**Hand-over after the customer visit: suction-side automatic pool cleaner**

The customer makes sectional pool hose, with its cuffs, on its own lines, and sells through pool shops. Its dealers want a cleaner to sell with the hose, for owners who now vacuum by hand. We make the cleaner; they add hose and carton.

- **Volume:** 50,000 a year.
- **Supply:** the owner's pool pump alone, from 3.8 m³/h and with 0.3 bar of suction at the cleaner. No electricity in the water.
- **Hose:** their 38 mm (1½ inch) cuff, which pushes on 35 mm deep. The hose must not wind itself up.
- **Pools:** 0.75 to 3 m deep, in vinyl, tile or painted concrete, none of which may be scratched. It must settle upright on the floor by itself.
- **Dirt:** sand, leaves and bits up to 8 mm go through to the pump's basket.
- **Carton:** 600 × 480 mm and 430 mm high inside, with the cleaner assembled and standing.
- **Mass:** under 1.5 kg without hose, since children lift it out.
- **Knocks:** it meets steps and ladders all day, at about 20 N, and must not hang up on them.
- **Handling:** parts that stand out behind get pressed down with 50 N. Owners hold the cleaner and tug the hose off with up to 150 N.
- **Surroundings:** chlorinated or salted water and full sun, for five seasons. Parts that wear may last one season, but the owner must change them at the poolside without tools.
- **Cost:** about 16 US dollars at our gate, with tooling spread over five years.

Our works has injection and rubber presses, a toolroom, milling and turning, saws, ultrasonic welding and assembly benches. Nearby suppliers offer die casting, sheet metal, extrusion, blow moulding, thermoforming, wire forms, springs, seals, small motors and standard hardware.

**Design reasoning**

**1. What the weakest pump allows**

3.8 m³/h is 1.06 litres a second. That flow must move the cleaner, hold it down and carry grit. The other cases are 50 N on whatever stands out behind, 150 N on the hose joint and 20 N knocks.

**2. Movement from interrupted flow**

A turbine with gears could drive wheels, but it puts bearings and teeth in gritty water and spends much of the 16 dollars. A rigid rocking valve is simpler, yet its pivot wears and a twig can jam it. I choose a soft tube that sucks itself shut. Fast flow lowers the pressure in its flattened waist, the lips close, and the halted water shoves the cleaner toward its hose. Suction around the tube then reopens it.

The diaphragm is silicone with a 2 mm wall and a 14 mm waist. I estimate that it shuts at 0.7 l/s, two thirds of the least flow; a tank must confirm this. Shut, it is about 40 mm wide, so the body leaves it 42 mm.

**3. A body that leans 45 degrees**

Valve and outlet tube put the hose end 461 mm up the body's axis.

- Upright, the hose end would stand 47 + 461 = 508 mm high; the carton allows 430.
- At 30 degrees the cleaner would be 609 mm long and fit the 600 mm carton only askew. Its weight would also move forward, toward the edge over which it tips (section 6).
- At 45 degrees it is 386 mm high and 540 mm long.

The body is ASA, for the sun, with a 2.8 mm wall. A hatch 160 mm long opens the room round the valve for rinsing. Suction seats it with about 0.03 N/mm² × 160 × 47 mm = 225 N, so it has no gasket; lips and laps cover the seam.

**4. Lifting grit**

If the body simply opened into the foot, water would rise through a 112 mm bore at 0.11 m/s, and coarse grit sinks at about 0.3 m/s. An upright throat of 26 mm bore raises that to 2 m/s. Its mouth hangs 14 mm above the floor, where the water sweeps in at 1.06 l/s ÷ (π × 26 × 14 mm) = 0.9 m/s.

**5. A soft disc and foot**

Wheels would catch on drains and leave most of the floor unswept. A finned disc 429 mm across slides over steps and keeps the suction near the floor. Disc and foot are TPU of 85 Shore A, chosen soft to spare vinyl. Eleven V-shaped runners hold the disc's rim 9 mm up and funnel dirt inward. At 3.5 mm, the largest bits would have to lift the soft disc by 8 − 3.5 = 4.5 mm, which nothing would assure. The disc turns in a groove of the foot with 0.5 mm of radial and 1 mm of axial play. Eight notches in the sole admit the dirt.

**6. Trim under water**

Flooded plastic weighs almost nothing, so a hollow ball behind and a 51 g steel bar in front decide the attitude. The ball displaces 131 g and weighs about 65 g, so it lifts 0.65 N. At the lower stop its lever is 136.5 × cos 45° = 97 mm, which gives 0.06 N·m; at the upper stop, 15 degrees on, it still gives 0.04 N·m. Pin friction is under 0.001 N·m.

I estimate that the flooded weight, 1.2 N, acts 160 mm ahead of the foot's axis. Between two runners the support reaches 178 × cos 16.4° = 171 mm. That margin is thin, so the ball keeps a 4 mm wall: a lighter shell lifts more and moves the weight forward.

The pocket for the bar has a drain, so the bar is stainless 316.

**7. The push on the ball**

Taken square to the arm, 50 N gives the ASA arm at most 2,350 N·mm ÷ 112 mm³ = 21 MPa, near the ball. The arm's stop lies as little as 10 mm from its pin, so the pin sees up to 50 × 126 ÷ 10 = 630 N. Two ears share this at up to 17 MPa. It presses the throat against the inlet plate, so the cement isn't pulled.

**8. A hose joint that turns and opens by hand**

Suction draws the spigot inward with 0.03 × π × 19² = 34 N, onto an acetal washer. At a friction of 0.2 and a 20 mm radius, the hose must supply 0.14 N·m to turn it. The spigot tapers from 39 to 38 mm over the cuff's seat. Seepage wets the swivel, so it has no seal.

At 150 N the bush that retains the spigot bears on the nut's snap groove with 1.7 MPa, and the nut's two thread turns bear with 0.9 MPa. Unscrewing this nut also frees the valve: outlet tube, ring and diaphragm come out of the neck as one.

**9. Bumpers that give way**

A rigid guard would pass knocks to the body and mark the wall. A bowed strap and a horseshoe deflector in TPU of 60 Shore D bend instead, and close the corner in which a ladder could lodge. The deflector's slit stubs snap into sockets on the flanks.

Each strap pin has a head for two fingers, 9 mm across and 6 mm long. It stays within the 10 mm outline of the cheeks, and its edge is rounded for the ladders' sake. Square shoulders would lock in the strap's eye, so the pin's are sloped, and only 0.2 mm high. I estimate that the eye, stretched by 0.2 ÷ 2.3 = 9%, grips them with 6 N/mm²; on 35 mm² and at a friction of 0.2, the pin comes out at 6 × 35 × 0.2 = 42 N.

**10. Making it**

At 50,000 a year, moulding suits every plastic piece.

- **ASA:** body, hatch, inlet plate, throat, sockets, spigot, arm and ballast cap. One family allows solvent cement and welding.
- **ABS:** the outlet tube, which sees little sun.
- **PP:** collar and nut. The nut's shallow thread strips off its core, which saves an unscrewing mould.
- **Acetal:** washer, bush, retaining ring and strap pins.
- **TPU:** disc, foot, pin plug, strap and deflector. The disc is fed by a film across its bore, so its hub has no weld line; the film is milled out.
- **Rigid PVC:** float halves, cemented on a stepped lap.
- **Silicone:** the diaphragm, pressed over two cores.
- **Sawn:** the ballast bar.
- **Bought:** a 37 × 2 EPDM O-ring and a 6 × 40 stainless dowel. There is no cable, and the customer supplies the hose.

**11. Assembly and service**

1. Lay the ballast in its pocket and weld on the cap.
2. Cement the throat to the inlet plate, and both into the body from below.
3. Cement ball and arm, enter the arm, and fit pin and plug.
4. Slide diaphragm, ring and tube down the neck as one cartridge.
5. Hook in the hatch and snap it shut.
6. Fit collar and O-ring, then screw on the finished swivel head.
7. Cement the sockets, push in the deflector, then clip on and pin the strap.
8. Work the foot over the body's four tabs, and the disc over the foot.

Disc and foot come off in reverse. Pulling the plug frees the float's pin, so arm and ball are one spare.

**12. Check against the brief**

- **Volume:** the processes suit it; press hours for 25 × 50,000 = 1.25 million mouldings a year aren't shown and must be worked out.
- **Supply:** no electricity, met. Pulsing at 3.8 m³/h: to be tested.
- **Hose:** cuff met, with 39 mm of spigot free. Freedom from winding up: to be tested.
- **Depth:** met; the cleaner is 386 mm high, and 3 m of water stresses the ball by 0.03 × 31.3 ÷ (2 × 4) = 0.1 MPa.
- **Scratching and settling upright:** to be tested, with 11 mm of estimated trim margin; the weight's place must first be calculated from the pieces as weighed.
- **Dirt:** room for 8 mm bits is met: the disc's underside is 9 mm up at the rim and 10.4 mm at the foot, and from the foot's notches on they have at least 10 mm everywhere. Under the rim the water runs at no more than 1.06 l/s ÷ (2π × 178 × 9 mm) = 0.1 m/s, as some enters by the foot's slots and the disc's holes; whether it still brings in sand, and leaves that must fold through the 14 mm waist, and holds the cleaner down is to be tested. If it fails, slots, holes and gates must shrink.
- **Carton:** met, 540 × 429 × 386 mm.
- **Mass:** met, 1.3 kg by estimate.
- **Knocks:** to be tested, also for ladders that catch on the strap pins' heads. I expect the deflector to pull out only at 40 to 55 N.
- **50 N push:** arm and ears hold it, at 21 and 17 MPa where ASA yields at some 40; so does the pin, at 315 N × 4 mm ÷ 21 mm³ = 60 MPa against 200. The body's rim at the arm's stop, which takes 50 × 136.5 ÷ 10 = 680 N, the inlet plate, which bends under the 630 N, and the cemented joints are to be tested. An upward wrench would pull on the throat's cement, which is the weaker direction.
- **150 N tug:** met if the owner holds the body, with 1.7 MPa at the worst face, where PP yields at some 30. I estimate that the bush's 45-degree bead slips out of the nut only above 1 kN. Held by the deflector, which I expect to pull out at 40 to 55 N, it isn't met, so the body needs a mark that tells owners to hold it there. Held by foot or strap, the cleaner passes the tug through their fastenings; that isn't shown, and their hold has to be settled before release.
- **Five seasons, and one for wear parts:** to be tested, above all the diaphragm. Grades of acetal and PP that stand chlorine and sun are still to be chosen.
- **Service without tools:** the valve has its hand nut; nut, disc, foot, float, deflector and strap are to be tried by hand, the strap's pins at an estimated 42 N.
- **Cost:** not costed; material, press time, assembly and tooling over 250,000 cleaners must be summed before tools are ordered. The gearless drive, the stripped nut and the ABS tube serve it; 23 different moulded pieces work against it.

design.py (build123d, millimetres) builds the pieces and their assembly, and ends with product, the parts list, where each made piece names the folder of its shop programs. Its other words: bodies: what moves as one, the first standing still; joins: how the copies of a body hold; joints: a tree, each at 0 in the pose drawn; holds_by: the pair that keeps a setting, or hand, or load; stops: copies that meet at the end of a range; order: each copy with the way it comes from, and how far; show: about six seconds of the product at work; limbs: a latch, tab or flap that bends as part of its piece; yearly: how many are made in a year; spec: the ratings, loads, sizes and flows of such a product; turn: leaves its place by turning; lead: screwed in along its way. Part 1 of 2:

FILE: design.py
"""Suction-side automatic pool cleaner: a diaphragm valve in an inclined body, on a slotted foot and a finned disc.

The pool's pump draws water under the disc and the foot, and through throat, diaphragm, inner tube and swivel. Fast flow collapses
the diaphragm's waist, the halted water shoves the cleaner toward its hose, and the suction round the diaphragm opens it again.
To change the diaphragm, the ribbed nut is unscrewed, and inner tube, retaining ring and diaphragm are drawn out of the neck as one.
"""
import functools
import math

from build123d import *


# The body's frame: Z (the station) runs up the body from the base flange, +Y is its front, X goes across.
LEAN, AXIS_Y, BASE_Z = 45, -14, 47
BODY_AT = Location((0, AXIS_Y, BASE_Z), (LEAN - 90, 0, 0))
DRAFT, SEAT_DRAFT, CEMENT_GAP = 1, 0.6, 0.08
OVAL = 0.87  # fullness of the bumpers' sections; 1 is an ellipse

# Body. Rows: station, half width, back, front, corner radius at the back and at the front
BODY_ROWS = [
    (-37, 25.5, 26, 54, 5, 7.5),
    (13, 25, 25.4, 49.5, 5, 8),
    (63, 24.5, 24.7, 45, 5.3, 8.5),
    (113, 24, 24, 40.5, 5.7, 9),
    (163, 23.5, 23.3, 36.5, 6.3, 10),
    (213, 23, 22.6, 33.5, 8, 11),
    (263, 22.2, 21.9, 30, 13, 14),
    (313, 21.2, 21.1, 25.5, 18, 18),
    (363, 20.5, 20.5, 20.5, 20.5, 20.5),
]
CROWN = 6  # degrees through which each side curves before its corner begins
WALL = 2.8
FLANGE_R, FLANGE_T, FLANGE_RISE = 57.2, 3, 3
FLANGE_Z, FLANGE_BLEND = 42.5, 3.5
RIM_Z, TAB_R, TAB_W, TAB_T, TAB_LEAD = 39.4, 63.2, 28, 3, (2, 0.8)  # the flange steps down to a rim, whose four tabs lie 6 mm deep under the foot's lip
NECK_Z, NECK_R = BODY_ROWS[-1][:2]
NECK_FLANGE_R, NECK_FLANGE_TOP = 26.5, 366
THREAD_D, THREAD_PITCH, THREAD_Z, THREAD_TURNS, NECK_TOP = 43, 4, 382, 3, 397  # a moulded cap thread
THREAD_CREST, THREAD_FLANK, THREAD_GRIP = 1.5, 30, 0.6  # the squeezed O-ring keeps the nut from shaking loose
NECK_BORE_R, LUG_Z, LUG_R, LUG_W = 17.3, 394, 18.3, 6  # the valve passes this bore, and hangs by its lugs in notches
KEY_Z, KEY_W, KEY_LUG_W, KEY_LUG_X = 359.5, 5.6, 12, 27
SOCKET_AT = (2, 185.5)  # front, station
BOSS_D, BOSS_PAD_X, BOSS_END_X = 15, 23.8, 33
POCKET_Z, POCKET_W, POCKET_L, POCKET_R, POCKET_WALL, POCKET_TOP = 187, 33, 44, 8, 2, 44.8
DRAIN_D, DRAIN_Y = 3.5, 39
BALLAST = (25, 8, 32)  # bright-drawn stainless flat bar (h11)
DIRECTOR_H, CRUSH_H, BALLAST_RIB_PITCH = 0.4, 1, 12  # the cap's energy director and crush ribs
STRAP_EYE_LOW, STRAP_EYE_HIGH = (50, 72), (33.5, 374)  # front, station
EYE_D, EYE_R, CHEEK_GAP, CHEEK_T = 5.3, 5, 6.4, 2.5
STRAP_PIN_D, STRAP_WAIST_D, STRAP_EYE_R, STRAP_HEAD_D, STRAP_HEAD_L = 5, 4.6, 4.6, 9, 6

# Hatch
HATCH_Z, HATCH_Y, HATCH_SLANT = (41, 201), -12.5, 10
SEAM, LIP_INSET, LIP_T, LAP = 0.15, 3.4, 1.8, 4  # suction seats it on the body's rims, plastic on plastic; lips and laps cover the seam
CATCH_Z, CATCH_W, CATCH_T, CATCH_TIP, CATCH_WINDOW = 54.5, 22, 1.6, 1.5, 15  # a loop stands out from each flank
BARB_Y, BARB_W, BARB_H, BARB_PLAY, NAIL_GAP = -2.5, 12, 0.6, 0.2, 0.8
TONGUE_W, TONGUE_Y, TONGUE_L = 26, -17.8, 3  # it hooks under the body's back
WELL_Z, WELL_D, WELL_STUD_D, WELL_FLOOR = 73, 12, 6.5, -19
THUMB_Z, THUMB_W, THUMB_L, THUMB_Y = 53, 18, 13, -28.5

# Inlet plate
INLET_INSET, INLET_T, INLET_SKIRT = 2.1, 3, 7.5
INLET_Z, INLET_CRANK_Y, INLET_BORE = 33, 28.5, 26
SEAT_R, SEAT_WALL, SEAT_Z, SEAT_TOP = 16.3, 2.1, 32.4, 46
GUIDE_ANGLES, GUIDE_R, GUIDE_TOP = (0, 70, 110, 180, 235, 305), 27, 60  # sloping ribs lead the diaphragm's mouth into its seat

# Throat: all the water sweeps the floor under its mouth at 0.9 m/s, and rises in it at 2 m/s
THROAT_BORE, THROAT_WALL, THROAT_GAP = 26, 2, 14
THROAT_PLATE, THROAT_CORNER_R = (16.8, -18.9, 29.3), 13  # half width, back, front
NEST_Y, NEST_RIB_T, NEST_PLAY, NEST_LEAD = (-14, 25), 1.8, 0.2, 1  # two pairs of ribs in the inlet plate's skirt locate that plate

# Diaphragm, with rows as for the body. In 50 Shore A its 14 mm waist shuts at about 0.7 litres a second, and is then 40 mm wide in a room of 42
VALVE_ROWS = [
    (47, 14.5, 14.5, 14.5, 14.5, 14.5),
    (66, 14.7, 13, 13, 12.5, 12.5),
    (86, 14.9, 10.8, 10.8, 10, 10),
    (105, 15, 9.3, 9.3, 8.4, 8.4),
    (125, 15, 9.1, 9.1, 8.2, 8.2),
    (144, 14.4, 10.6, 10.6, 9.9, 9.9),
    (164, 13.4, 13.4, 13.4, 13.4, 13.4),
]
VALVE_WALL, MOUTH_Z, OUTLET_Z, LIP_SWING = 2, 33, 182, 5.6
MOUTH_R, MOUTH_RINGS, MOUTH_SQUEEZE = 15.3, (36.5, 39.7, 42.9), 0.3
VALVE_RIBS, VALVE_RIB_PITCH, FOLD_X = 5, 4.4, 15.7
CUFF_R, BEAD_R, PIP_H, PIP_W = 15.1, 16, 0.35, 6
RING_Z, RING_W, RING_BORE_R, RING_R = 172.3, 6.4, 15.25, 17.1  # the ring slides up over four pips, with some 10 N, to free the diaphragm

# Inner tube; its end stands out of the neck, to draw it by
TUBE_Z, TUBE_NOSE_R, TUBE_GROOVE = (168, 411), 13.3, (12.5, 174, 177)
TUBE_THROAT, TUBE_TOP_BORE_R, TUBE_WALL, TUBE_RIB_T, TUBE_RIB_Z = (11, 198), 12.9, 1.9, 1.8, 335

# Head
COLLAR_Z, COLLAR_BORE_R, COLLAR_R = (366.15, 382), 24.4, 27.6
NUT_R, NUT_BAND_R, NUT_STEP_Z, NUT_TOP, NUT_RIBS, NUT_RIB_H = 24.1, 26, (398, 402), 417, 40, 0.9
WEB_BORE_R = 16.7
SWIVEL_BORE_R, WASHER_T, SWIVEL_FLANGE_R, SWIVEL_FLANGE_T, END_PLAY = 23.3, 1.5, 22.8, 3, 0.4
ORING_BORE, ORING_CORD, ORING_GROOVE = 37, 2, 1.55
SPIGOT_D, SPIGOT_ROOT_D, SPIGOT_BORE, SPIGOT_TOP = 38, 39.4, 32.4, 461  # takes the 38 mm (1 1/2 inch) cuff of sectional pool hose
BUSH_R, BUSH_HEAD, BUSH_BEAD_Z, BUSH_BEAD = 27.3, 4.6, 410.5, 0.65
WASHER_Z = NUT_STEP_Z[1]
SWIVEL_Z = WASHER_Z + WASHER_T + 0.05

# Float
PIVOT_AT, FLOAT_SWING = (-12.5, 10), 15
PIN_D, PIN_L, PIN_X, PIN_HOLE_D, EAR_T, EAR_R = 6, 40, -21.2, 6.3, 3.8, 6.6  # an ISO 2338 dowel
PLUG_X, PLUG_D, PLUG_HEAD_D, PLUG_BEAD, PLUG_BORE = 24.6, 8, 12, 0.5, 3.6
ARM_D, ARM_TIP_D, ARM_L, ARM_STEP_Z, ARM_RIM_Y = 16.5, 10.5, 136.5, 43.5, -26.4
ARM_WAIST_Z, ARM_PLAY = 92, 0.3
BALL_R, BALL_SOCKET_D, BALL_SOCKET_END = 31.3, 19, 46
BALL_WALL, BALL_STEP = 4, 3  # hollow, it lifts 0.6 N: with more, the flooded cleaner would tip onto its nose

# Bumper strap, in the product's frame. Rows: y, z, width, thickness
STRAP_ROWS = [
    (268.5, 282.5, 13.5, 5.5),
    (262.5, 251, 17, 5.5),
    (258.5, 218, 17.5, 6),
    (255.5, 185, 18, 6.5),
    (248, 152, 20, 7),
    (234, 123, 22, 7.5),
    (212, 98.5, 22, 7.5),
    (183, 79.5, 22, 7.5),
    (153, 68, 21, 7.5),
    (125, 62.5, 18, 7.5),
    (102, 60.5, 11, 8),
    (79, 62, 6, 8.5),
]
LEDGE_W, LEDGE_T, LEDGE_HOOK = 20, 2.2, 0.8
STRAP_SEAM_ROW = 9
KEY_RIB_T, KEY_RIB_DEPTH = 2.6, 3  # the strap's rib stands in a groove of the clip, and holds it sideways

# Deflector, from its middle to a tip. Rows: x, y, width, height
BOW_ROWS = [(0, 243.5, 7, 12.5), (22, 235, 12, 8.5), (45, 210, 15.5, 7.5), (63, 175, 16, 7.5), (71.5, 141, 15, 7.5), (71, 111, 13, 7.5), (65.5, 81, 11, 8)]
CLIP_Y, CLIP_W, CLIP_H, CLIP_RIB_PITCH = (239.5, 248), 18, 14, 4.8
STUB_D, STUB_END_X = 8.4, 50
STUB_SLIT, STUB_HEAD_D, STUB_BARB = 3, 8, 0.6  # inside the socket the stub is slit into two prongs, which give way to a hand's push
SOCKET_D, SOCKET_FLANGE_D, SOCKET_L = 20.5, 23.5, 35

# Foot
FOOT_R, FOOT_TOP, WAIST_R, FOOT_BORE_R = 74, 47, 62.5, 56
SOLE_R, GROOVE_Z, FOOT_RIB_R = 69, (10.2, 15), 66.5
SIDE_RECESS, LONG_SLOT, SHORT_SLOT = (62, 12, 25), (66, 7, 28.2), (22, 4.2, 20.2)  # width, height, centre above the floor
RECESS_R, RECESS_WALL = 52, 2.6
TREAD_R, CHANNEL_R, CHANNEL_W, CHANNEL_DEPTH = 66.5, 61.5, 3.6, 7  # a channel cores out the sole, and leaves two treads
SOLE_NOTCHES, SOLE_NOTCH = 8, (20, 10.6)  # what passes them also passes the diaphragm's waist

# Disc
FINS, DISC_TURN = 33, -126
DISC_BORE_R, DISC_STEP_R, DISC_RIM_R, DISC_T, FIN_EDGE = 63, 108, 164, 3.4, 1.2
HUB_R, HUB_H = (67.5, 77), 2.6
NOTCH_R, NOTCH_ROUND, HEEL_R, HEEL_W, TIP_R, TIP_W = 159, 6, 194, 9.4, 217, 4.8
FIN_BEND_R, FIN_BEND_AT, FIN_ANGLE, FIN_L = 16, 184, 48, 27
HOLE_RINGS = [(86.5, 5, (1.5,)), (130, 4, (0,)), (146, 4, (1, 2))]  # radius, diameter, places in each group of three fins
# A V-shaped runner under each group holds the rim off the floor, and funnels dirt to the gates between the runners
DISC_LIFT, RUNNER_R, RUNNER_T, GATE_W = 9, (138, 178), 2.2, 20  # bits of 8 mm pass under the rim


def in_product(front, station):
    """The product's y and z of a point in the body's middle plane."""
    point = (BODY_AT * Pos(0, front, station)).position
    return point.Y, point.Z


BOW_Y, BOW_Z = in_product(*SOCKET_AT)
THROAT_Y = in_product(-INLET_BORE / 2, INLET_Z - INLET_T)[0] + THROAT_BORE / 2 + 1


def slope(degrees):
    return math.tan(math.radians(degrees))


def half_width(z):
    """The body's half width along the hatch, where its flanks are straight."""
    (z0, a0, *_), (z1, a1, *_) = BODY_ROWS[1], BODY_ROWS[5]
    return a0 + (a1 - a0) * (z - z0) / (z1 - z0)


def thread_ridge(root, crest, low, turns, draft=0.0):
    """The turns of a right-hand ridge from radius root to radius crest; they start at the front, at station low. draft: the tilt of its crest."""
    half = THREAD_CREST / 2
    foot = half + abs(crest - root) * slope(THREAD_FLANK)
    with BuildPart() as turn:
        with BuildSketch(Plane.XZ):
            Polygon((root, -foot), (crest - draft, -half), (crest + draft, half), (root, foot), align=None)
        sweep(path=Edge.make_helix(THREAD_PITCH, THREAD_PITCH, root), is_frenet=True)
    return [turn.part.moved(Location((0, 0, low + k * THREAD_PITCH), (0, 0, 90))) for k in range(turns)]


def section(half, back, front, r_back, r_front):
    """A crowned rectangle of tangent arcs; a circle where all five sizes agree."""
    sin, cos = math.sin(math.radians(CROWN)), math.cos(math.radians(CROWN))

    def arc(centre, radius, start, end, sx, sy):
        turns = (math.radians(a) for a in (start, (start + end) / 2, end))
        return Edge.make_three_point_arc(*((sx * (centre[0] + radius * math.cos(t)), sy * (centre[1] + radius * math.sin(t))) for t in turns))

    edges = []
    for way, depth, r in ((1, front, r_front), (-1, back, r_back)):
        crown, flank = (((a - r) * sin - (b - r) * (1 - cos)) / (sin**2 - (1 - cos) ** 2) for a, b in ((half, depth), (depth, half)))
        flank_centre, corner_centre = (half - r - flank, 0), (half - r - flank * (1 - cos), flank * sin)
        edges += [
            arc(flank_centre, r + flank, 0, CROWN, way, way),
            arc(corner_centre, r, CROWN, 90 - CROWN, way, way),
            arc((0, depth - r - crown), r + crown, 90 - CROWN, 90 + CROWN, way, way),
            arc(corner_centre, r, 90 - CROWN, CROWN, -way, way),
            arc(flank_centre, r + flank, CROWN, 0, -way, way),
        ]
    return Wire(edges)


def lofted(rows, inset=0.0):
    """The solid through these rows, or the one that lies inset inside it."""
    return Solid.make_loft([section(*(max(size - inset, 0.8) for size in sizes)).moved(Pos(0, 0, z)) for z, *sizes in rows])


@functools.cache
def skin(inset=0.0):
    return lofted(BODY_ROWS, inset)


def bar(points, sizes, side, dome=0):
    """An oval bar through points. sizes: its measure along side, and square to that; dome: the length of its round ends."""
    path = Edge.make_spline([Vector(p) for p in points])
    turns = [math.radians(a) for a in range(180, 540, 30)]
    oval = [[math.copysign(abs(v) ** OVAL, v) / 2 for v in (math.cos(t), math.sin(t))] for t in turns]

    def outline(k, angle=0):
        a, b = (size * math.cos(math.radians(angle)) for size in sizes[k])
        plane = Plane(points[k], side, path.tangent_at(Vector(points[k]))).offset(dome * math.sin(math.radians(angle)))
        return Wire([Edge.make_spline([plane.from_local_coords((a * u, b * v)) for u, v in oval], periodic=True, parameters=list(range(len(oval) + 1)))])

    solid = Solid.make_loft([outline(k) for k in range(len(points))])
    if dome:
        solid = solid.fuse(*(Solid.make_loft([outline(k, way * angle) for angle in (0, 20, 40, 60, 80)]) for k, way in ((0, -1), (-1, 1))))
    return solid


def turned(*corners):
    """A solid of revolution about Z from its corners: (radius, z) or (radius, z, rounding)."""
    with BuildPart() as part:
        with BuildSketch(Plane.XZ) as profile:
            Polygon(*(c[:2] for c in corners), align=None)
            for r, z, rounding in (c for c in corners if len(c) == 3):
                fillet(profile.vertices().sort_by_distance((r, z, 0))[0], rounding)
        revolve(axis=Axis.Z)
    return part.part


def across(*corners, half=40, taper=0):
    """A prism along X, to both sides, from its corners (y, z)."""
    with BuildPart() as part:
        with BuildSketch(Plane.YZ):
            Polygon(*corners, align=None)
        extrude(amount=half, both=True, taper=taper)
    return part.part


def facing_front(y, z):
    """A sketch plane at this front and station, from which extrusions go to the front."""
    return Plane((0, y, z), (1, 0, 0), (0, 1, 0))


def hatch_zone(gap=0.0):
    """All that lies behind the hatch's seam, gap inside its ends."""
    low, high, y = HATCH_Z[0] + gap, HATCH_Z[1] - gap, HATCH_Y
    run = 12 * slope(HATCH_SLANT)
    return across((y, low + run), (y, high - run), (y - 24, high + run), (y - 24, low - run))


def hatch_lap(gap=0.0):
    """The inner half of the body's back, which runs on under the hatch's lower end; gap larger."""
    end = HATCH_Z[0] + LAP + gap
    return skin(WALL / 2 - gap / 3) & across((-30, HATCH_Z[0] - 2), (-19, HATCH_Z[0] - 2), (-19, end), (-30, end - 0.4), half=18 + gap)


def catch_x(y):
    """Where the inner face of the hatch's right catch lies."""
    return half_width(CATCH_Z) + 0.1 + (y - HATCH_Y) * slope(DRAFT)


def catch_zone(gap, y, z):
    """All that lies outside that face and within gap inside it, between the limits y and z."""
    with BuildPart() as zone:
        with BuildSketch(Plane.XY.offset(z[0])):
            Polygon((catch_x(y[0]) - gap, y[0]), (60, y[0]), (60, y[1]), (catch_x(y[1]) - gap, y[1]), align=None)
        extrude(amount=z[1] - z[0])
    return zone.part


def under_inlet(drop=0.0):
    """All that lies under the inlet plate's cranked top, lowered by drop."""
    top, crank = INLET_Z - drop, INLET_CRANK_Y + drop * slope(LEAN / 2)
    return across((-40, -60), (70, -60), (70, top + (70 - crank) / slope(LEAN)), (crank, top), (-40, top))


def under_flange():
    """All that lies under the middle of the base flange's thickness."""
    middle = FLANGE_Z + FLANGE_T / 2
    return turned((0, -60), (150, -60), (150, middle), (FLANGE_R, middle), (0, middle + FLANGE_RISE)).moved(BODY_AT.inverse())


def rim_plan(play=0.0):
    """The outline of the base flange's rim with its tabs, as a prism."""
    with BuildPart() as plan:
        with BuildSketch(Plane.XY.offset(RIM_Z)):
            Rectangle(2 * FOOT_R, TAB_W + 2 * play)
            Rectangle(TAB_W + 2 * play, 2 * FOOT_R)
            Circle(TAB_R + play, mode=Mode.INTERSECT)
            Circle(FLANGE_R + play)
        extrude(amount=12)
    return plan.part


def tab_outline(play=0.0):
    """The corners of a tab's section, from its underside round its lead-in to its root; or those of its pocket."""
    (run, rise), top = TAB_LEAD, RIM_Z + TAB_T + play / 2
    return (TAB_R + play - run, RIM_Z), (TAB_R + play + run, RIM_Z + 2 * rise), (TAB_R + play + run, top - 0.25), (FLANGE_R, top)


def flange_blend():
    """The blend between the right flank and the base flange; it runs out at both corners."""
    sections = []
    for y, size in ((-48, 0.15), (-35, 0.7), (-15, 1), (10, 1), (32, 0.9), (44, 0.15)):
        z = FLANGE_Z + FLANGE_T + FLANGE_RISE * (1 - math.hypot(half_width(0), y) / FLANGE_R)
        inside = (BODY_AT.inverse() * Pos(0, y, z)).position
        x, r = skin().find_intersection_points(Axis(inside, (1, 0, 0)))[-1][0].X, FLANGE_BLEND * size
        top, toe, heel = Vector(x - 0.5, y, z + r + 0.6), Vector(x + r + 0.6, y, z - 0.6), Vector(x - 0.5, y, z - 0.6)
        sections.append(Wire([Edge.make_three_point_arc(top, Vector(x + 0.33 * r, y, z + 0.33 * r), toe), Edge.make_line(toe, heel), Edge.make_line(heel, top)]))
    return Solid.make_loft(sections).moved(BODY_AT.inverse())


def neck_bore():
    return turned((0, NECK_Z - 1), (NECK_BORE_R + 0.3, NECK_Z - 1), (NECK_BORE_R, LUG_Z), (0, LUG_Z))


def lugs(play=0.0):
    """The inner tube's lugs, or their notches: wide at the front and back and narrow at the sides, so that the diaphragm lies across."""
    with BuildPart() as part:
        with BuildSketch(Plane.XY.offset(LUG_Z)):
            Rectangle(LUG_W + 2 * play, 50)
            Rectangle(50, TUBE_RIB_T + 1 + 2 * play)
            Circle(LUG_R + play, mode=Mode.INTERSECT)
        extrude(amount=NECK_TOP - LUG_Z + play - 0.05)
    return part.part


def cheeks(eye, root, parting):
    """Two cheeks with a cross hole, between which an end of the strap is pinned; they taper away from the plane parting."""
    y, z = eye
    with BuildPart() as part:
        with BuildSketch(Plane.YZ):
            with BuildLine():
                Polyline((y, z + EYE_R), (root, z + EYE_R + 0.6), (root, z - EYE_R - 0.6), (y, z - EYE_R))
                ThreePointArc((y, z - EYE_R), (y + EYE_R, z), (y, z + EYE_R))
            make_face()
            with Locations(eye):
                Circle(EYE_D / 2, mode=Mode.SUBTRACT)
        extrude(amount=10, both=True)
        with BuildSketch(parting):
            with GridLocations(CHEEK_GAP + CHEEK_T, 0, 2, 1):
                Rectangle(CHEEK_T, 40)
        extrude(amount=18, both=True, taper=DRAFT, mode=Mode.INTERSECT)
    return part.part


def pocket_block(plane, depth, inset=0.0, taper=DRAFT):
    """The ballast pocket's outline, inset inside it, drawn out from plane; it narrows by taper."""
    ends = [(0, inset), (depth, inset + abs(depth) * slope(taper))]
    return Solid.make_loft([section(*(size - less for size in (POCKET_W / 2, POCKET_L / 2, POCKET_L / 2, POCKET_R, POCKET_R))).moved(plane.offset(z).location) for z, less in ends], ruled=True)


@functools.cache
def body_room():
    """The room inside the body, with a shoulder for the inlet plate."""
    with BuildPart() as room:
        add([skin(WALL), neck_bore(), skin(INLET_INSET) & under_inlet()])
    return room.part


@functools.cache
def body_outside():
    rim = facing_front(POCKET_TOP, POCKET_Z)
    with BuildPart() as pocket:  # holds the ballast, opposite the float
        add(pocket_block(rim, -15, taper=-DRAFT))
        add(pocket_block(rim, -15, POCKET_WALL), mode=Mode.SUBTRACT)
        with BuildSketch(rim.offset(DIRECTOR_H - CRUSH_H - BALLAST[1])):
            with GridLocations(BALLAST_RIB_PITCH, 0, 2, 1):
                Rectangle(1.6, POCKET_L - 2 * POCKET_WALL + 1)
        extrude(amount=-4, taper=-DRAFT)
        with Locations(Location((0, DRAIN_Y, POCKET_Z), (0, 90, 0))):
            Cylinder(DRAIN_D / 2, 50, mode=Mode.SUBTRACT)

    r = BOSS_D / 2
    boss = turned((0, 21), (r + 1.2, 21), (r + 1.1, BOSS_PAD_X), (r, BOSS_PAD_X), (r - 8.4 * slope(SEAT_DRAFT), BOSS_END_X - 0.8), (r - 0.9, BOSS_END_X), (r - 2.1, BOSS_END_X), (r - 2.3, BOSS_PAD_X), (0, BOSS_PAD_X))
    with BuildPart() as flank:  # the boss for a socket, and the lug that clocks the collar
        add(boss.moved(Location((0, *SOCKET_AT), (0, 90, 0))))
        with BuildSketch(Plane.YZ.offset(KEY_LUG_X)):
            with Locations((0, KEY_Z)):
                Circle(KEY_LUG_W / 2)
                Rectangle(KEY_LUG_W, NECK_Z + 1.5 - KEY_Z, align=(Align.CENTER, Align.MIN))
        extrude(amount=-8.5, taper=-DRAFT)

    neck = turned((0, NECK_Z - 4), (NECK_R - 0.6, NECK_Z - 4), (NECK_R + 0.6, NECK_Z - 0.5, 2.5), (NECK_FLANGE_R, NECK_Z - 0.2, 1), (NECK_FLANGE_R, NECK_FLANGE_TOP), (NECK_R, NECK_FLANGE_TOP + 0.25),
                  (NECK_R, NECK_TOP - 0.3), (NECK_R - 0.3, NECK_TOP), (NECK_BORE_R + 0.5, NECK_TOP), (NECK_BORE_R + 0.05, NECK_TOP - 0.8), (NECK_BORE_R, LUG_Z), (0, LUG_Z))
    neck = neck.fuse(*thread_ridge(NECK_R - 0.3, THREAD_D / 2, THREAD_Z, THREAD_TURNS)).cut(lugs(0.15))
    top, step = FLANGE_Z + FLANGE_T, FLANGE_Z - RIM_Z
    with BuildPart() as flange:
        add(turned((0, FLANGE_Z + FLANGE_RISE), (FLANGE_R - 0.8 - step, FLANGE_Z), (FLANGE_R - 0.6, RIM_Z), *tab_outline(), (FLANGE_R, top, 0.8), (0, top + FLANGE_RISE)))
        add(rim_plan(), mode=Mode.INTERSECT)
    with BuildPart() as barb:  # a loop of the hatch snaps over it
        with BuildSketch(Plane.XY.offset(CATCH_Z)):
            Polygon(*((catch_x(y) + rise, y) for y, rise in ((BARB_Y - 8, -1), (BARB_Y - 0.8, BARB_H), (BARB_Y, BARB_H), (BARB_Y, -1))), align=None)
        extrude(amount=BARB_W / 2, both=True)
    swing = math.radians(FLOAT_SWING)
    slot_l = ARM_D / 2 + ARM_D / 2 / math.cos(swing) + (PIVOT_AT[0] - ARM_RIM_Y) * math.tan(swing)
    slot = facing_front(ARM_RIM_Y, PIVOT_AT[1] + (slot_l - ARM_D) / 2)
    with BuildPart() as body:
        add(skin())
        add(under_flange(), mode=Mode.SUBTRACT)
        add([flange.part.moved(BODY_AT.inverse()), neck])
        add([flange_blend(), flange_blend().mirror(Plane.YZ), barb.part, barb.part.mirror(Plane.YZ)])
        add([pocket.part, flank.part, flank.part.mirror(Plane.YZ), cheeks(STRAP_EYE_LOW, 42, facing_front(41, STRAP_EYE_LOW[1]))])
        for side in (1, -1):
            with BuildSketch(Plane((side * (NECK_R + 0.6), 0, KEY_Z + 6), (0, 1, 0), (side, 0, 0))):
                SlotCenterToCenter(12, KEY_W + 0.3, rotation=90)
            extrude(amount=8, taper=-DRAFT, mode=Mode.SUBTRACT)
        # opening for the float arm, with a raised rim; its ends are the arm's stops
        with BuildSketch(slot):
            SlotOverall(slot_l + 3.6, ARM_D + 4, rotation=90)
        extrude(amount=2.5)
        with BuildSketch(slot):
            SlotOverall(slot_l + 0.16, ARM_D + 0.6, rotation=90)
        extrude(amount=5, taper=0.8, mode=Mode.SUBTRACT)
        # the float's pin goes in through the right flank
        with BuildSketch(Plane.YZ.offset(PLUG_X - WALL - 1)):
            with Locations(PIVOT_AT):
                Circle(PLUG_D / 2)
        extrude(amount=WALL + 2, taper=-DRAFT, mode=Mode.SUBTRACT)
        add(hatch_zone() - hatch_lap(), mode=Mode.SUBTRACT)
    return body.part


@functools.cache
def make_body():
    with BuildPart() as body:
        add(body_outside())
        add(body_room(), mode=Mode.SUBTRACT)
    return body.part


def make_ballast():
    with BuildPart() as ballast:
        Box(*BALLAST)
    return ballast.part


def make_ballast_cap():
    # It stands on its energy director, as before the weld; the horn sinks it by that height and crushes its ribs on the ballast
    with BuildPart() as cap:
        add(pocket_block(Plane.XY, POCKET_WALL))
        fillet(cap.edges().group_by(Axis.Z)[-1], 1.4)
        # a rim finds the pocket, and keeps the ballast from sliding along it
        add(pocket_block(Plane.XY, -3.5, POCKET_WALL + 0.1))
        with BuildSketch():
            Rectangle(POCKET_W, BALLAST[2] + 0.8)
        extrude(amount=-3.5, taper=-DRAFT, mode=Mode.SUBTRACT)
        add(pocket_block(Plane.XY, -DIRECTOR_H, POCKET_WALL / 2 - 0.45, 45) - pocket_block(Plane.XY, -DIRECTOR_H, POCKET_WALL / 2 + 0.45, -45))
        with BuildSketch(Plane.XZ):
            with GridLocations(BALLAST_RIB_PITCH, 0, 2, 1):
                Polygon((-0.6, 0), (-0.1, -CRUSH_H), (0.1, -CRUSH_H), (0.6, 0), align=None)
        extrude(amount=BALLAST[2] / 4, both=True)
    return cap.part


def hatch_plan(inset, z):
    """The outline, in the plane of the hatch's rim, that lies inset inside both flanks between the stations z."""
    low, high = ((half_width(station) - inset, HATCH_Y, station) for station in z)
    return Face(Wire.make_polygon([low, high, (-high[0], *high[1:]), (-low[0], *low[1:])]))


def hatch_room():
    """The wedge between the hatch's two lips, open toward the body."""
    with BuildPart() as wedge:
        extrude(hatch_plan(LIP_INSET + LIP_T + 0.25, (HATCH_Z[0] - 10, HATCH_Z[1] + 10)).moved(Pos(0, -14, 0)), amount=27, dir=(0, 1, 0), taper=-DRAFT)
    return wedge.part


@functools.cache
def make_hatch():
    top, low, high = HATCH_Z[1], CATCH_Z - CATCH_W / 2, CATCH_Z + CATCH_W / 2
    with BuildPart() as lips:  # they cover the seam, and prop the body's flanks against the suction
        extrude(hatch_plan(LIP_INSET, (high + 1, top - 3.9)).moved(Pos(0, -1, 0)), amount=4, dir=(0, 1, 0), taper=DRAFT)
    with BuildPart() as catch:  # its tip is undercut, to ride over the barb and to take a fingernail
        inner, root = catch_x(HATCH_Y), HATCH_Y - 7
        with BuildSketch(Plane.XY.offset(low)) as profile:
            Polygon((inner - 3, root - 3), (catch_x(root) + CATCH_T, root), (catch_x(CATCH_TIP) + CATCH_T, CATCH_TIP), (catch_x(CATCH_TIP) + NAIL_GAP, CATCH_TIP), (catch_x(CATCH_TIP), CATCH_TIP - 2.5),
                    (inner, HATCH_Y), (inner - 2, HATCH_Y), align=None)
            fillet(profile.vertices().sort_by(Axis.Y)[1], 4)
        extrude(amount=CATCH_W)
        add(across((root - 4, low + 0.4), (HATCH_Y, low + 0.1), (CATCH_TIP - 2, low + 0.1), (CATCH_TIP + 0.5, low + 2.6), (CATCH_TIP + 0.5, high - 2.6), (CATCH_TIP - 2, high - 0.1), (HATCH_Y, high - 0.1), (root - 4, high - 0.4)),
            mode=Mode.INTERSECT)
        add(catch_zone(1, (HATCH_Y, BARB_Y + BARB_PLAY), (CATCH_Z - CATCH_WINDOW / 2, CATCH_Z + CATCH_WINDOW / 2)), mode=Mode.SUBTRACT)
    with BuildPart() as tongue:
        add(across((-22, top - 9), (TONGUE_Y, top - 4), (TONGUE_Y, top + TONGUE_L), (TONGUE_Y - 1, top + TONGUE_L), (-22, top + TONGUE_L - 3), half=TONGUE_W / 2))
        add(skin(WALL + 0.05) + hatch_zone(SEAM), mode=Mode.INTERSECT)
    well = turned((WELL_STUD_D / 2 - 1.6, 0), (WELL_D / 2 + 1.7, 0), (WELL_D / 2 + 1.9, 5.6), (0, 5.6), (0, 4), (WELL_STUD_D / 2 - 1.7, 4))
    groove = turned((WELL_STUD_D / 2 + 0.1, 1.8), (WELL_D / 2 - 0.1, 1.8), (WELL_D / 2 + 0.1, 10), (0, 10), (0, 5.9), (WELL_STUD_D / 2, 5.9, 0.8))
    well_at = Location((0, WELL_FLOOR + 1.8, WELL_Z), (90, 0, 0))
    with BuildPart() as hatch:
        add([skin() & hatch_zone(SEAM), lips.part])
        add([skin(WALL) & hatch_room(), skin(WALL) & across((-30, 30), (0, 30), (0, high + 1.5), (-30, high + 1))], mode=Mode.SUBTRACT)
        add(hatch_lap(SEAM), mode=Mode.SUBTRACT)
        add([catch.part, catch.part.mirror(Plane.YZ), tongue.part, tongue.part.mirror(Plane.YZ), well.moved(well_at)])
        add(groove.moved(well_at), mode=Mode.SUBTRACT)
        # a U-shaped grip to pull it by
        with BuildSketch(facing_front(THUMB_Y, THUMB_Z)):
            RectangleRounded(THUMB_W, THUMB_L, 4)
            with Locations((0, -3)):
                RectangleRounded(THUMB_W - 4, THUMB_L + 2, 2, mode=Mode.SUBTRACT)
        extrude(amount=5, taper=-DRAFT)
    return hatch.part


def throat_plan(play=0.0):
    """The outline of the throat's plate, play larger at its sides and front; it runs on past the back edge."""
    half, back, front = THROAT_PLATE
    with BuildSketch() as plan:
        with Locations((0, front + play)):
            Rectangle(2 * (half + play), front + play - back + 1, align=(Align.CENTER, Align.MAX))
        fillet(plan.vertices().group_by(Axis.Y)[-1], THROAT_CORNER_R + play)
    return plan.sketch


@functools.cache
def make_inlet_plate():
    outside, floor, wall = INLET_INSET + CEMENT_GAP, INLET_Z - INLET_T, SEAT_R + SEAT_WALL
    with BuildPart() as guides:
        with BuildSketch(Plane.XY.offset(floor + 1)):
            for angle in GUIDE_ANGLES:
                Rectangle(GUIDE_R + 2, 2.1, rotation=angle, align=(Align.MIN, Align.CENTER))
        extrude(amount=GUIDE_TOP - floor, taper=SEAT_DRAFT)
        add(turned((wall - 0.8, floor), (GUIDE_R, floor), (GUIDE_R - 0.5, GUIDE_TOP), (GUIDE_R - 1.5, GUIDE_TOP), (wall - 0.8, SEAT_TOP - 0.3)), mode=Mode.INTERSECT)
        add(skin(WALL + 0.4), mode=Mode.INTERSECT)
    funnel = ((floor + 1, NEST_PLAY), (floor - INLET_T + NEST_LEAD, NEST_PLAY + 0.05), (floor - INLET_T, NEST_PLAY + NEST_LEAD))
    with BuildPart() as nest:  # it sets the throat, and with it the float's pivot, in line with the body's openings for arm and pin
        with BuildSketch(Plane.XY.offset(floor + 1)):
            with Locations(*((0, y) for y in NEST_Y)):
                Rectangle(2 * GUIDE_R, NEST_RIB_T)
        extrude(amount=-INLET_T - 1, taper=DRAFT)
        add(skin(outside + INLET_T / 2), mode=Mode.INTERSECT)
        loft([throat_plan(play).moved(Pos(0, 0, z)) for z, play in funnel], ruled=True, mode=Mode.SUBTRACT)
    with BuildPart() as plate:
        add(skin(outside) & under_inlet())
        add([skin(outside + INLET_T) & under_inlet(INLET_T), under_inlet(INLET_SKIRT)], mode=Mode.SUBTRACT)
        add(nest.part)
        # the seat for the diaphragm's mouth, with a lead-in above and a shoulder below
        add([turned((0, floor + 1), (wall + 0.1, floor + 1), (wall - 0.1, SEAT_TOP), (0, SEAT_TOP)), guides.part])
        add(turned((0, floor - 1), (INLET_BORE / 2, floor - 1), (INLET_BORE / 2 + 0.05, SEAT_Z), (SEAT_R - 0.08, SEAT_Z), (SEAT_R + 0.08, SEAT_TOP - 2), (wall - 0.6, SEAT_TOP), (0, SEAT_TOP)), mode=Mode.SUBTRACT)
    return plate.part


def under_throat_plate():
    """All that lies under the cemented face of the throat's plate and before its back edge, in the product's frame."""
    top, back = INLET_Z - INLET_T - CEMENT_GAP, THROAT_PLATE[1]
    return across((back, -300), (300, -300), (300, top), (back, top), half=100).moved(BODY_AT)


def throat_bore():
    r = THROAT_BORE / 2
    return turned((0, THROAT_GAP), (r, THROAT_GAP), (r + 90 * slope(DRAFT), THROAT_GAP + 90), (0, THROAT_GAP + 90)).moved(Pos(0, THROAT_Y, 0))


@functools.cache
def make_throat():
    # An upright tube on a slanted plate that is cemented into the inlet plate's skirt; two ears carry the float's pin
    (half, back, _), (y, z), top = THROAT_PLATE, PIVOT_AT, INLET_Z - INLET_T
    r, gap, pivot = THROAT_BORE / 2 + THROAT_WALL, ARM_D / 2 + ARM_PLAY, Location((0, *in_product(*PIVOT_AT)), (0, 90, 0))
    with BuildPart() as ears:
        with BuildSketch(Plane.XY.offset(in_product(back, top)[1])):
            with GridLocations(2 * gap + EAR_T, 0, 2, 1):
                Rectangle(EAR_T + 0.3, 80)
        extrude(amount=-50, taper=SEAT_DRAFT)
        add(across((back - 1, top), (back - 1, z - 2), (y - 2, z - EAR_R - 1), (16, z - EAR_R - 1), (8, top)).moved(BODY_AT), mode=Mode.INTERSECT)
    with BuildPart() as throat:
        extrude(throat_plan().moved(BODY_AT * Pos(0, 0, top)), amount=-INLET_T, taper=2 * DRAFT)
        add([ears.part, turned((0, THROAT_GAP), (r - 0.05, THROAT_GAP, 1), (r + 90 * slope(DRAFT), THROAT_GAP + 90), (0, THROAT_GAP + 90)).moved(Pos(0, THROAT_Y, 0))])
        add(under_throat_plate(), mode=Mode.INTERSECT)
        hole, outer = PIN_HOLE_D / 2, gap + EAR_T
        add([throat_bore(), turned((0, -half), (hole, -half), (hole, outer - 0.6), (hole + 0.8, outer + 0.4), (0, outer + 0.4)).moved(pivot)], mode=Mode.SUBTRACT)
    return throat.part


@functools.cache
def valve_bore():
    """The water's way through the diaphragm, with the socket and lip that grip the inner tube; the same suction lies on both sides, so they need not seal."""
    (low, mouth, *_), (high, outlet, *_) = VALVE_ROWS[0], VALVE_ROWS[-1]
    mouth, outlet, nose, (groove, z0, z1) = mouth - VALVE_WALL + 0.1, outlet - VALVE_WALL + 0.1, TUBE_NOSE_R - 0.15, TUBE_GROOVE
    with BuildPart() as bore:
        add(lofted(VALVE_ROWS, VALVE_WALL))
        add(turned((0, MOUTH_Z - 20), (INLET_BORE / 2 + 0.7, MOUTH_Z - 20), (INLET_BORE / 2 + 0.2, MOUTH_Z), (mouth, low), (0, low)))
        add(turned((0, high), (outlet, high), (outlet, TUBE_Z[0]), (nose, TUBE_Z[0]), (nose, z0), (groove, z0 + 0.2), (groove, z1 - 0.8), (nose, z1), (nose, OUTLET_Z - 0.6), (nose + 0.6, OUTLET_Z),
                   (nose + 1, OUTLET_Z + 20), (0, OUTLET_Z + 20)))
    return bore.part


@functools.cache
def valve_outside():
    low, high, ring_top = VALVE_ROWS[0][0], VALVE_ROWS[-1][0], RING_Z + RING_W
    # the mouth's rings slip into the seat with some 10 N; the water inside presses them home at each beat
    rings = [corner for z in MOUTH_RINGS for corner in ((MOUTH_R, z - 1.6), (SEAT_R + MOUTH_SQUEEZE, z - 0.1), (SEAT_R + MOUTH_SQUEEZE, z + 0.4), (MOUTH_R, z + 1.2))]
    mouth = turned((0, MOUTH_Z), (MOUTH_R - 0.9, MOUTH_Z), *rings, (MOUTH_R - 0.5, low), (0, low))
    cuff = turned((0, high), (CUFF_R - 1.3, high), (CUFF_R, high + 3), (BEAD_R, RING_Z - 2.5), (BEAD_R, RING_Z - 0.1, 0.5), (CUFF_R, RING_Z - 0.1), (CUFF_R, OUTLET_Z - 1), (CUFF_R - 0.3, OUTLET_Z), (0, OUTLET_Z))
    with BuildPart() as pips:  # they keep the retaining ring in its place
        add(turned((0, ring_top - 0.3), (CUFF_R - 0.2, ring_top - 0.3), (RING_BORE_R + PIP_H, ring_top + 0.3), (RING_BORE_R + PIP_H, ring_top + 0.7), (CUFF_R - 0.2, ring_top + 2.3), (0, ring_top + 2.3)))
        with BuildSketch(Plane.XY.offset(RING_Z)):
            Rectangle(PIP_W, 40)
            Rectangle(40, PIP_W)
        extrude(amount=10, mode=Mode.INTERSECT)
    with BuildPart() as ribs:  # they keep the outlet end from being sucked into the tube
        add(turned((0, 130), (6, 130), (CUFF_R - 0.7, 147), (CUFF_R - 0.7, high + 2.5), (0, high + 2.5)))
        with BuildSketch(Plane.XY.offset(120)):
            with GridLocations(VALVE_RIB_PITCH, 0, VALVE_RIBS, 1):
                Rectangle(1.8, 40)
        extrude(amount=50, mode=Mode.INTERSECT)
    with BuildPart() as diaphragm:
        add([lofted(VALVE_ROWS), mouth, cuff, pips.part, ribs.part])
        # a bead along each fold, where diaphragms split
        with BuildSketch(Plane.XZ):
            Polygon((0, 80), (14, 80), (FOLD_X, 100), (FOLD_X, 140), (12.5, 163), (0, 163), align=None)
            mirror(about=Plane.YZ)
        extrude(amount=1.2, both=True)
    return diaphragm.part


@functools.cache
def make_diaphragm():
    with BuildPart() as diaphragm:
        add(valve_outside())
        add(valve_bore(), mode=Mode.SUBTRACT)
    return diaphragm.part


def make_retaining_ring():
    # It has play on the cuff, and keeps the lip from climbing out of the tube's groove; the fingers push on its flange
    r = RING_BORE_R
    return turned((r + 0.5, 0), (RING_R, 0), (RING_R - 0.04, 2), (RING_R - 0.5, 2.2), (RING_R - 0.6, RING_W), (r + 0.3, RING_W), (r, RING_W - 0.6), (r + 0.08, 1))


@functools.cache
def tube_outside():
    (low, high), (groove, z0, z1), wall = TUBE_Z, TUBE_GROOVE, TUBE_THROAT[0] + TUBE_WALL
    neck, shoulder = NECK_BORE_R - 0.15, CUFF_R - 0.4
    with BuildPart() as ribs:  # they centre the tube in the neck, and leave the gap open through which suction reaches the diaphragm's outside
        add(turned((0, TUBE_RIB_Z), (wall, TUBE_RIB_Z), (neck, TUBE_RIB_Z + 15), (neck, LUG_Z), (0, LUG_Z)))
        with BuildSketch(Plane.XY.offset(low)):
            Trapezoid(TUBE_RIB_T + 0.7, 20, 90 - DRAFT, align=(Align.CENTER, Align.MIN))
            mirror(about=Plane.XZ)
            mirror(about=Plane((0, 0, 0), z_dir=(1, -1, 0)))
        extrude(amount=high - low, mode=Mode.INTERSECT)
    with BuildPart() as tube:
        add(turned((0, low), (TUBE_NOSE_R - 0.9, low), (TUBE_NOSE_R, low + 2), (TUBE_NOSE_R, z0), (groove, z0 + 0.1), (groove, z1 - 0.6), (TUBE_NOSE_R, z1), (TUBE_NOSE_R, OUTLET_Z), (shoulder, OUTLET_Z + 0.1),
                   (shoulder, OUTLET_Z + 1.5), (wall, OUTLET_Z + 5), (TUBE_TOP_BORE_R + TUBE_WALL, high - 1), (TUBE_TOP_BORE_R + TUBE_WALL - 0.7, high), (0, high)))
        add([ribs.part, lugs()])
    return tube.part


def tube_bore():
    (low, high), throat, top = TUBE_Z, TUBE_THROAT[0], TUBE_TOP_BORE_R
    return turned((0, low - 20), (throat + 0.5, low - 20), TUBE_THROAT, (top, high), (top + 1, high + 20), (0, high + 20))


def make_inner_tube():
    with BuildPart() as tube:
        add(tube_outside())
        add(tube_bore(), mode=Mode.SUBTRACT)
    return tube.part


@functools.cache
def make_collar():
    (low, high), middle = COLLAR_Z, STRAP_EYE_HIGH[1]
    with BuildPart() as keys:
        with BuildSketch(Plane.YZ):
            with Locations((0, KEY_Z)):
                Circle(KEY_W / 2 - 0.1)
                Trapezoid(KEY_W - 0.2, low + 1 - KEY_Z, 90 + DRAFT, align=(Align.CENTER, Align.MIN))
        extrude(amount=30, both=True)
        add(turned((COLLAR_BORE_R + 0.5, KEY_Z - 4), (COLLAR_R - 0.9, KEY_Z - 4), (COLLAR_R - 0.5, low + 1), (COLLAR_BORE_R + 0.2, low + 1)), mode=Mode.INTERSECT)
    with BuildPart() as collar:
        add(turned((COLLAR_BORE_R + 0.15, low), (COLLAR_R - 0.3, low), (COLLAR_R, middle), (COLLAR_R - 0.4, high, 1.6), (COLLAR_BORE_R + 0.15, high), (COLLAR_BORE_R, middle)))
        add([keys.part, cheeks(STRAP_EYE_HIGH, COLLAR_BORE_R + 1, Plane((0, STRAP_EYE_HIGH[0], middle)))])
    return collar.part


def ribbed(r, z):
    """The nut's outline at z: round ribs that rise from radius r."""
    steps = range(4 * NUT_RIBS)
    points = [Vector(r + NUT_RIB_H * (1 + math.cos(k * math.pi / 2)) / 2, 0, z).rotate(Axis.Z, k * 90 / NUT_RIBS) for k in steps]
    return Wire([Edge.make_spline(points, periodic=True, parameters=[*steps, len(steps)])])


@functools.cache
def make_nut():
    low, (step, band), thread, bore = COLLAR_Z[0] + 0.5, NUT_STEP_Z, THREAD_D / 2, SWIVEL_BORE_R
    groove, roof = ORING_BORE / 2 - 0.1, NECK_TOP + ORING_GROOVE
    with BuildPart() as nut:
        # a plain skirt inside the collar, and above it the ribbed grip
        add(turned((0, low), (NUT_R - 0.3, low), (NUT_R - 0.05, COLLAR_Z[1] + 0.2), (0, COLLAR_Z[1] + 0.2)))
        add(Solid.make_loft([ribbed(r, z) for r, z in ((NUT_R + 0.1, COLLAR_Z[1] + 0.2), (NUT_R + 0.35, step), (NUT_BAND_R, band), (NUT_BAND_R + 0.25, NUT_TOP))], ruled=True))
        # the neck's bore, the O-ring's groove, the web that holds the inner tube's lugs down and carries the washer, and the swivel's bore with its snap groove
        add(turned((0, low), (thread + 1.1, low), (thread + 0.7, low + 0.8), (thread + 0.49, THREAD_Z - 1), (thread + 0.04, roof), (groove, roof), (groove - 0.1, NECK_TOP), (WEB_BORE_R - 0.1, NECK_TOP), (WEB_BORE_R, WASHER_Z),
                   (bore - 0.05, WASHER_Z), (bore + 0.08, BUSH_BEAD_Z - 1.7), (bore + 0.1 + BUSH_BEAD, BUSH_BEAD_Z - 1.2), (bore + 0.13 + BUSH_BEAD, BUSH_BEAD_Z + 1.2), (bore + 0.11, BUSH_BEAD_Z + 1.2 + BUSH_BEAD),
                   (bore + 0.19, NUT_TOP - 1), (bore + 0.7, NUT_TOP), (0, NUT_TOP)), mode=Mode.SUBTRACT)
        # its thread bears on the underside of the neck's, and is shallow enough to strip off the core once the outside is free
        lag = THREAD_CREST + THREAD_GRIP * slope(THREAD_FLANK)
        add(thread_ridge(thread + 0.6, thread - THREAD_GRIP, THREAD_Z + THREAD_PITCH - lag, THREAD_TURNS - 1, -0.04))
    return nut.part


def make_o_ring():
    with BuildPart() as ring:
        Torus((ORING_BORE + ORING_CORD) / 2, ORING_CORD / 2)
    return ring.part


def make_thrust_washer():
    bore, r = WEB_BORE_R + 0.1, SWIVEL_BORE_R - 0.2
    return turned((bore, 0), (r, 0), (r - 0.05, WASHER_T), (bore + 0.05, WASHER_T))


def make_spigot():
    top, bore = SPIGOT_TOP - SWIVEL_Z, SPIGOT_BORE / 2
    return turned((bore + 0.9, 0), (SWIVEL_FLANGE_R, 0), (SWIVEL_FLANGE_R - 0.1, SWIVEL_FLANGE_T), (SPIGOT_ROOT_D / 2, SWIVEL_FLANGE_T), (SPIGOT_D / 2, top, 1.2), (bore - 0.1, top), (bore + 0.5, 0.5))


def make_bush():
    """The yellow ring: it snaps into the nut, guides the spigot and keeps it in. To pull out, its 45 degree bead must swell the nut all round, with over 1 kN."""
    low, top, bore, r = SWIVEL_Z + SWIVEL_FLANGE_T + END_PLAY, NUT_TOP + BUSH_HEAD, SPIGOT_ROOT_D / 2 + 0.25, SWIVEL_BORE_R
    return turned((bore + 0.5, low), (r - 0.6, low), (r - 0.05, BUSH_BEAD_Z - 1.8), (r + 0.05 + BUSH_BEAD, BUSH_BEAD_Z + 0.3), (r + 0.05 + BUSH_BEAD, BUSH_BEAD_Z + 1.15), (r, BUSH_BEAD_Z + 1.2 + BUSH_BEAD), (r + 0.06, NUT_TOP),
                  (BUSH_R, NUT_TOP + 0.15), (BUSH_R - 0.1, top, 2.2), (bore + 1.8, top), (bore - 0.12, top - 2.2), (bore, low + 0.5))


def along_arm(solid):
    """Lays a solid of revolution along the ball's socket, which points to +Y."""
    return solid.moved(Rot(-90, 0, 0))


def float_half(side):
    """The shell above (1) or below (-1) the seam, with half of the blind socket for the arm."""
    r, end, bore = BALL_SOCKET_D / 2, BALL_SOCKET_END, ARM_TIP_D / 2 + CEMENT_GAP
    socket = turned((0, BALL_R - 3), (r + 0.1, BALL_R - 3), (r, end - 0.3, 2), (0, end))
    chamber = turned((0, BALL_R), (bore, BALL_R), (bore, end - 0.8), (bore + 0.6, end), (0, end + 1))
    with BuildPart() as half:
        Sphere(BALL_R)
        add([along_arm(socket), turned((BALL_R - 1, -0.6), (BALL_R + 0.25, -0.4), (BALL_R + 0.3, 0), (BALL_R + 0.25, 0.4), (BALL_R - 1, 0.6))])
        Sphere(BALL_R - BALL_WALL, mode=Mode.SUBTRACT)
        add(along_arm(chamber), mode=Mode.SUBTRACT)
        split(bisect_by=Plane.XY, keep=Keep.TOP if side > 0 else Keep.BOTTOM)
        # the halves are cemented on a stepped lap
        inner, lap = BALL_R - BALL_WALL, BALL_R - BALL_WALL / 2
        if side > 0:
            add(turned((0, 0), (lap + CEMENT_GAP, 0), (lap + CEMENT_GAP - 0.1, BALL_STEP + CEMENT_GAP), (0, BALL_STEP + CEMENT_GAP)), mode=Mode.SUBTRACT)
        else:
            add(turned((inner, 0), (lap, 0), (lap - 0.07, BALL_STEP - 0.5), (lap - 0.4, BALL_STEP), (inner + 0.05, BALL_STEP)))
    return half.part


@functools.cache
def make_float_top():
    return float_half(1)


@functools.cache
def make_float_bottom():
    return float_half(-1)

def arm_outside():
    r, tip, end = ARM_D / 2, ARM_TIP_D / 2, ARM_L - BALL_R
    with BuildPart() as arm:
        add(turned((0, -r), (r - 2.4, 0.1 - r), (r, 3 - r), (r, ARM_STEP_Z - 17), (r - 0.5, ARM_STEP_Z - 2, 6), (r - 1.4, ARM_STEP_Z + 2, 6), (tip, ARM_L - BALL_SOCKET_END - 1), (tip, end - 0.5), (tip - 0.5, end - 0.1), (0, end)))
        with BuildSketch(Plane.YZ):
            Circle(PIN_HOLE_D / 2 - 0.05)
        extrude(amount=ARM_D, both=True, taper=-SEAT_DRAFT, mode=Mode.SUBTRACT)
    return arm.part


def arm_bore():
    r = ARM_D / 2
    return turned((0, -25), (r - 3.4, -25), (r - 4.1, ARM_STEP_Z - 3), (r - 5, ARM_STEP_Z + 3), (1.6, ARM_WAIST_Z), (2.1, ARM_L), (0, ARM_L))


def make_float_arm():
    with BuildPart() as arm:
        add(arm_outside())
        add(arm_bore(), mode=Mode.SUBTRACT)
    return arm.part


def make_float_pin():
    with BuildPart() as pin:
        Cylinder(PIN_D / 2, PIN_L, align=(Align.CENTER, Align.CENTER, Align.MIN))
        chamfer(pin.edges().filter_by(GeomType.CIRCLE), PIN_D / 10)
    return pin.part


def make_pin_plug():
    # It keeps the float's pin in; with the plug pulled, the pin slides out and frees arm and ball as one spare
    r, bore, end = PLUG_D / 2, PLUG_BORE / 2, -WALL - 2.6
    return turned((0, -1), (bore - 0.1, -1), (bore, end), (r - 0.6, end), (r + PLUG_BEAD, -WALL - 0.6), (r + PLUG_BEAD, -WALL), (r, -WALL), (r, 0), (PLUG_HEAD_D / 2, 0), (PLUG_HEAD_D / 2, 1.6, 0.8), (0, 1.8))


def make_strap_pin():
    # The strap's eye snaps into its waist, whose sloping shoulders let it out again when fingers pull the head
    r, waist, half, end = STRAP_PIN_D / 2, STRAP_WAIST_D / 2, CHEEK_GAP / 2 - 0.05, CHEEK_GAP / 2 + CHEEK_T + 0.5
    head, face = STRAP_HEAD_D / 2, CHEEK_GAP / 2 + CHEEK_T + 0.1
    return turned((0, -end), (waist - 0.2, -end), (r, 0.8 - end), (r, -half - 1), (waist, -half), (waist, half), (r, half + 1), (r, face),
                  (head - 1, face), (head, face + STRAP_HEAD_L / 2), (head, face + STRAP_HEAD_L, 2), (0, face + STRAP_HEAD_L))


@functools.cache
def make_strap():
    (top_y, top_z, *_), (end_y, end_z, *_) = STRAP_ROWS[0], STRAP_ROWS[-1]
    rear, front, band, tongue = CLIP_Y[0] - 0.2, CLIP_Y[1] - KEY_RIB_DEPTH + 0.1, STRAP_ROWS[3][0], CHEEK_GAP / 2 - 0.15
    with BuildPart() as ledges:  # they hook over the deflector's clip
        for way in (1, -1):
            z = BOW_Z + way * CLIP_H / 2
            face = [(band + 1, 0), (rear, 0), (rear, -LEDGE_HOOK), (rear - 1, -LEDGE_HOOK), (rear - 2.6, 0.8), (rear - 2.6, LEDGE_T), (band + 1, LEDGE_T + 1.4)]
            add(across(*((y, z + way * up) for y, up in face[::way]), half=LEDGE_W / 2, taper=SEAT_DRAFT))
        with BuildSketch(Plane.XY.offset(BOW_Z)):
            with Locations((0, (rear - 2.4 + band) / 2)):
                RectangleRounded(LEDGE_W - 0.2, band - rear + 2.4, 5)
        extrude(amount=20, both=True, mode=Mode.INTERSECT)
    with BuildPart() as strap:
        add([bar([(0, y, z) for y, z, _, _ in STRAP_ROWS], [row[2:] for row in STRAP_ROWS], (1, 0, 0)), ledges.part])
        # a fine seam runs round its lower end
        (y0, z0, *_), (y, z, width, thickness), (y1, z1, *_) = STRAP_ROWS[STRAP_SEAM_ROW - 1:STRAP_SEAM_ROW + 2]
        way = Vector(0, y1 - y0, z1 - z0).normalized()
        add(bar([Vector(0, y, z) + way * step for step in (-0.5, 0.5)], [(width + 0.6, thickness + 0.6)] * 2, (1, 0, 0)))
        # gussets above and below, and the rib that keys the clip
        upper, lower = BOW_Z + CLIP_H / 2 + 1, BOW_Z - CLIP_H / 2 - 1
        add(across((rear + 5, upper), (front, upper), (front, lower), (rear + 4, lower), (rear + 4, lower - 3), (band - 10, lower - 18), (band - 3, lower), (band, upper), (band + 1, upper + 26), (rear + 5, upper + 3), half=KEY_RIB_T / 2))
        # an eye at each end is pinned between two cheeks
        for eye, root in ((in_product(*STRAP_EYE_HIGH), (top_y - 0.3, top_z - 2)), (in_product(*STRAP_EYE_LOW), (end_y + 2, end_z))):
            with BuildSketch(Plane.YZ):
                SlotArc(Edge.make_line(eye, root), 6.6)
                with Locations(eye):
                    Circle(STRAP_EYE_R)
                    Circle(STRAP_WAIST_D / 2, mode=Mode.SUBTRACT)
            extrude(amount=tongue, both=True)
    return strap.part


@functools.cache
def make_deflector():
    rows = [(-x, *rest) for x, *rest in BOW_ROWS[:0:-1]] + BOW_ROWS
    r, head, mouth = STUB_D / 2, STUB_HEAD_D / 2, BOSS_PAD_X + SOCKET_L
    barb = mouth - 4
    with BuildPart() as stub:  # each prong's head stands out to its own side only, and snaps in behind the socket's eye
        add(turned((0, STUB_END_X), (r - 1, STUB_END_X), (r, barb + 0.5), (r, 66), (r - 1.4, 72), (0, 72)))
        with GridLocations(0, 2 * (r + STUB_BARB - head), 1, 2):
            add(turned((0, STUB_END_X), (head - 0.8, STUB_END_X), (head, barb - 0.8), (head, barb), (0, barb)))
        with BuildSketch(Plane.YZ):
            with Locations((0, mouth - 0.6)):
                RectangleRounded(STUB_SLIT, 10, 1, align=(Align.CENTER, Align.MAX))
        extrude(amount=STUB_D, both=True, taper=-DRAFT, mode=Mode.SUBTRACT)
    with BuildPart() as bow:
        add(bar([(x, y, 0) for x, y, _, _ in rows], [(h, w) for _, _, w, h in rows], (0, 0, 1), dome=5))
        # the ribbed clip in the middle
        with BuildSketch():
            with Locations((0, CLIP_Y[1])):
                Rectangle(CLIP_W, 4.5, align=(Align.CENTER, Align.MAX))
            with Locations((0, CLIP_Y[0])), GridLocations(CLIP_RIB_PITCH, 0, 3, 1):
                Rectangle(2.6, CLIP_Y[1] - CLIP_Y[0] - 2, align=(Align.CENTER, Align.MIN))
        extrude(amount=CLIP_H / 2, both=True, taper=DRAFT)
        with BuildSketch():
            with Locations((0, CLIP_Y[1] - KEY_RIB_DEPTH)):
                Trapezoid(KEY_RIB_T + 0.2, 2 * KEY_RIB_DEPTH, 90 + 2 * DRAFT, align=(Align.CENTER, Align.MIN))
        extrude(amount=CLIP_H, both=True, taper=-DRAFT, mode=Mode.SUBTRACT)
        add([stub.part.moved(Location((0, BOW_Y, 0), (0, side * 90, 0))) for side in (1, -1)])
    return bow.part


def make_socket():
    r, bore, eye = SOCKET_D / 2, BOSS_D / 2 + CEMENT_GAP, STUB_D / 2 + 0.05
    return turned((bore + 0.6, 0), (SOCKET_FLANGE_D / 2, 0), (SOCKET_FLANGE_D / 2 - 0.1, 3.2, 1), (r, 3.4), (r - 0.5, SOCKET_L - 4, 7), (eye + 1.6, SOCKET_L, 0.8), (eye + 0.6, SOCKET_L),
                  (eye, SOCKET_L - 0.6), (eye + 0.05, SOCKET_L - 3.4), (eye + 2, SOCKET_L - 3.4), (bore - (SOCKET_L - 8) * slope(SEAT_DRAFT), SOCKET_L - 8, 3), (bore, 0.6))


def foot_bore():
    return turned((0, -1), (FOOT_BORE_R + 0.5, -1), (FOOT_BORE_R, SIDE_RECESS[2]), (FOOT_BORE_R + 0.2, RIM_Z + 0.1), (0, RIM_Z + 0.1))


def sole_channel():
    half = CHANNEL_W / 2
    return turned((CHANNEL_R - half, 0), (CHANNEL_R + half, 0), (CHANNEL_R + half - 0.15, CHANNEL_DEPTH), (CHANNEL_R - half + 0.15, CHANNEL_DEPTH))


def sole_notches(play=0.0):
    """They let water and dirt in under the sole."""
    with BuildPart() as notches:
        with BuildSketch():
            with PolarLocations(WAIST_R + 2, SOLE_NOTCHES):
                Rectangle(30, SOLE_NOTCH[0] + 2 * play)
        extrude(amount=SOLE_NOTCH[1] + play, taper=8)
    return notches.part
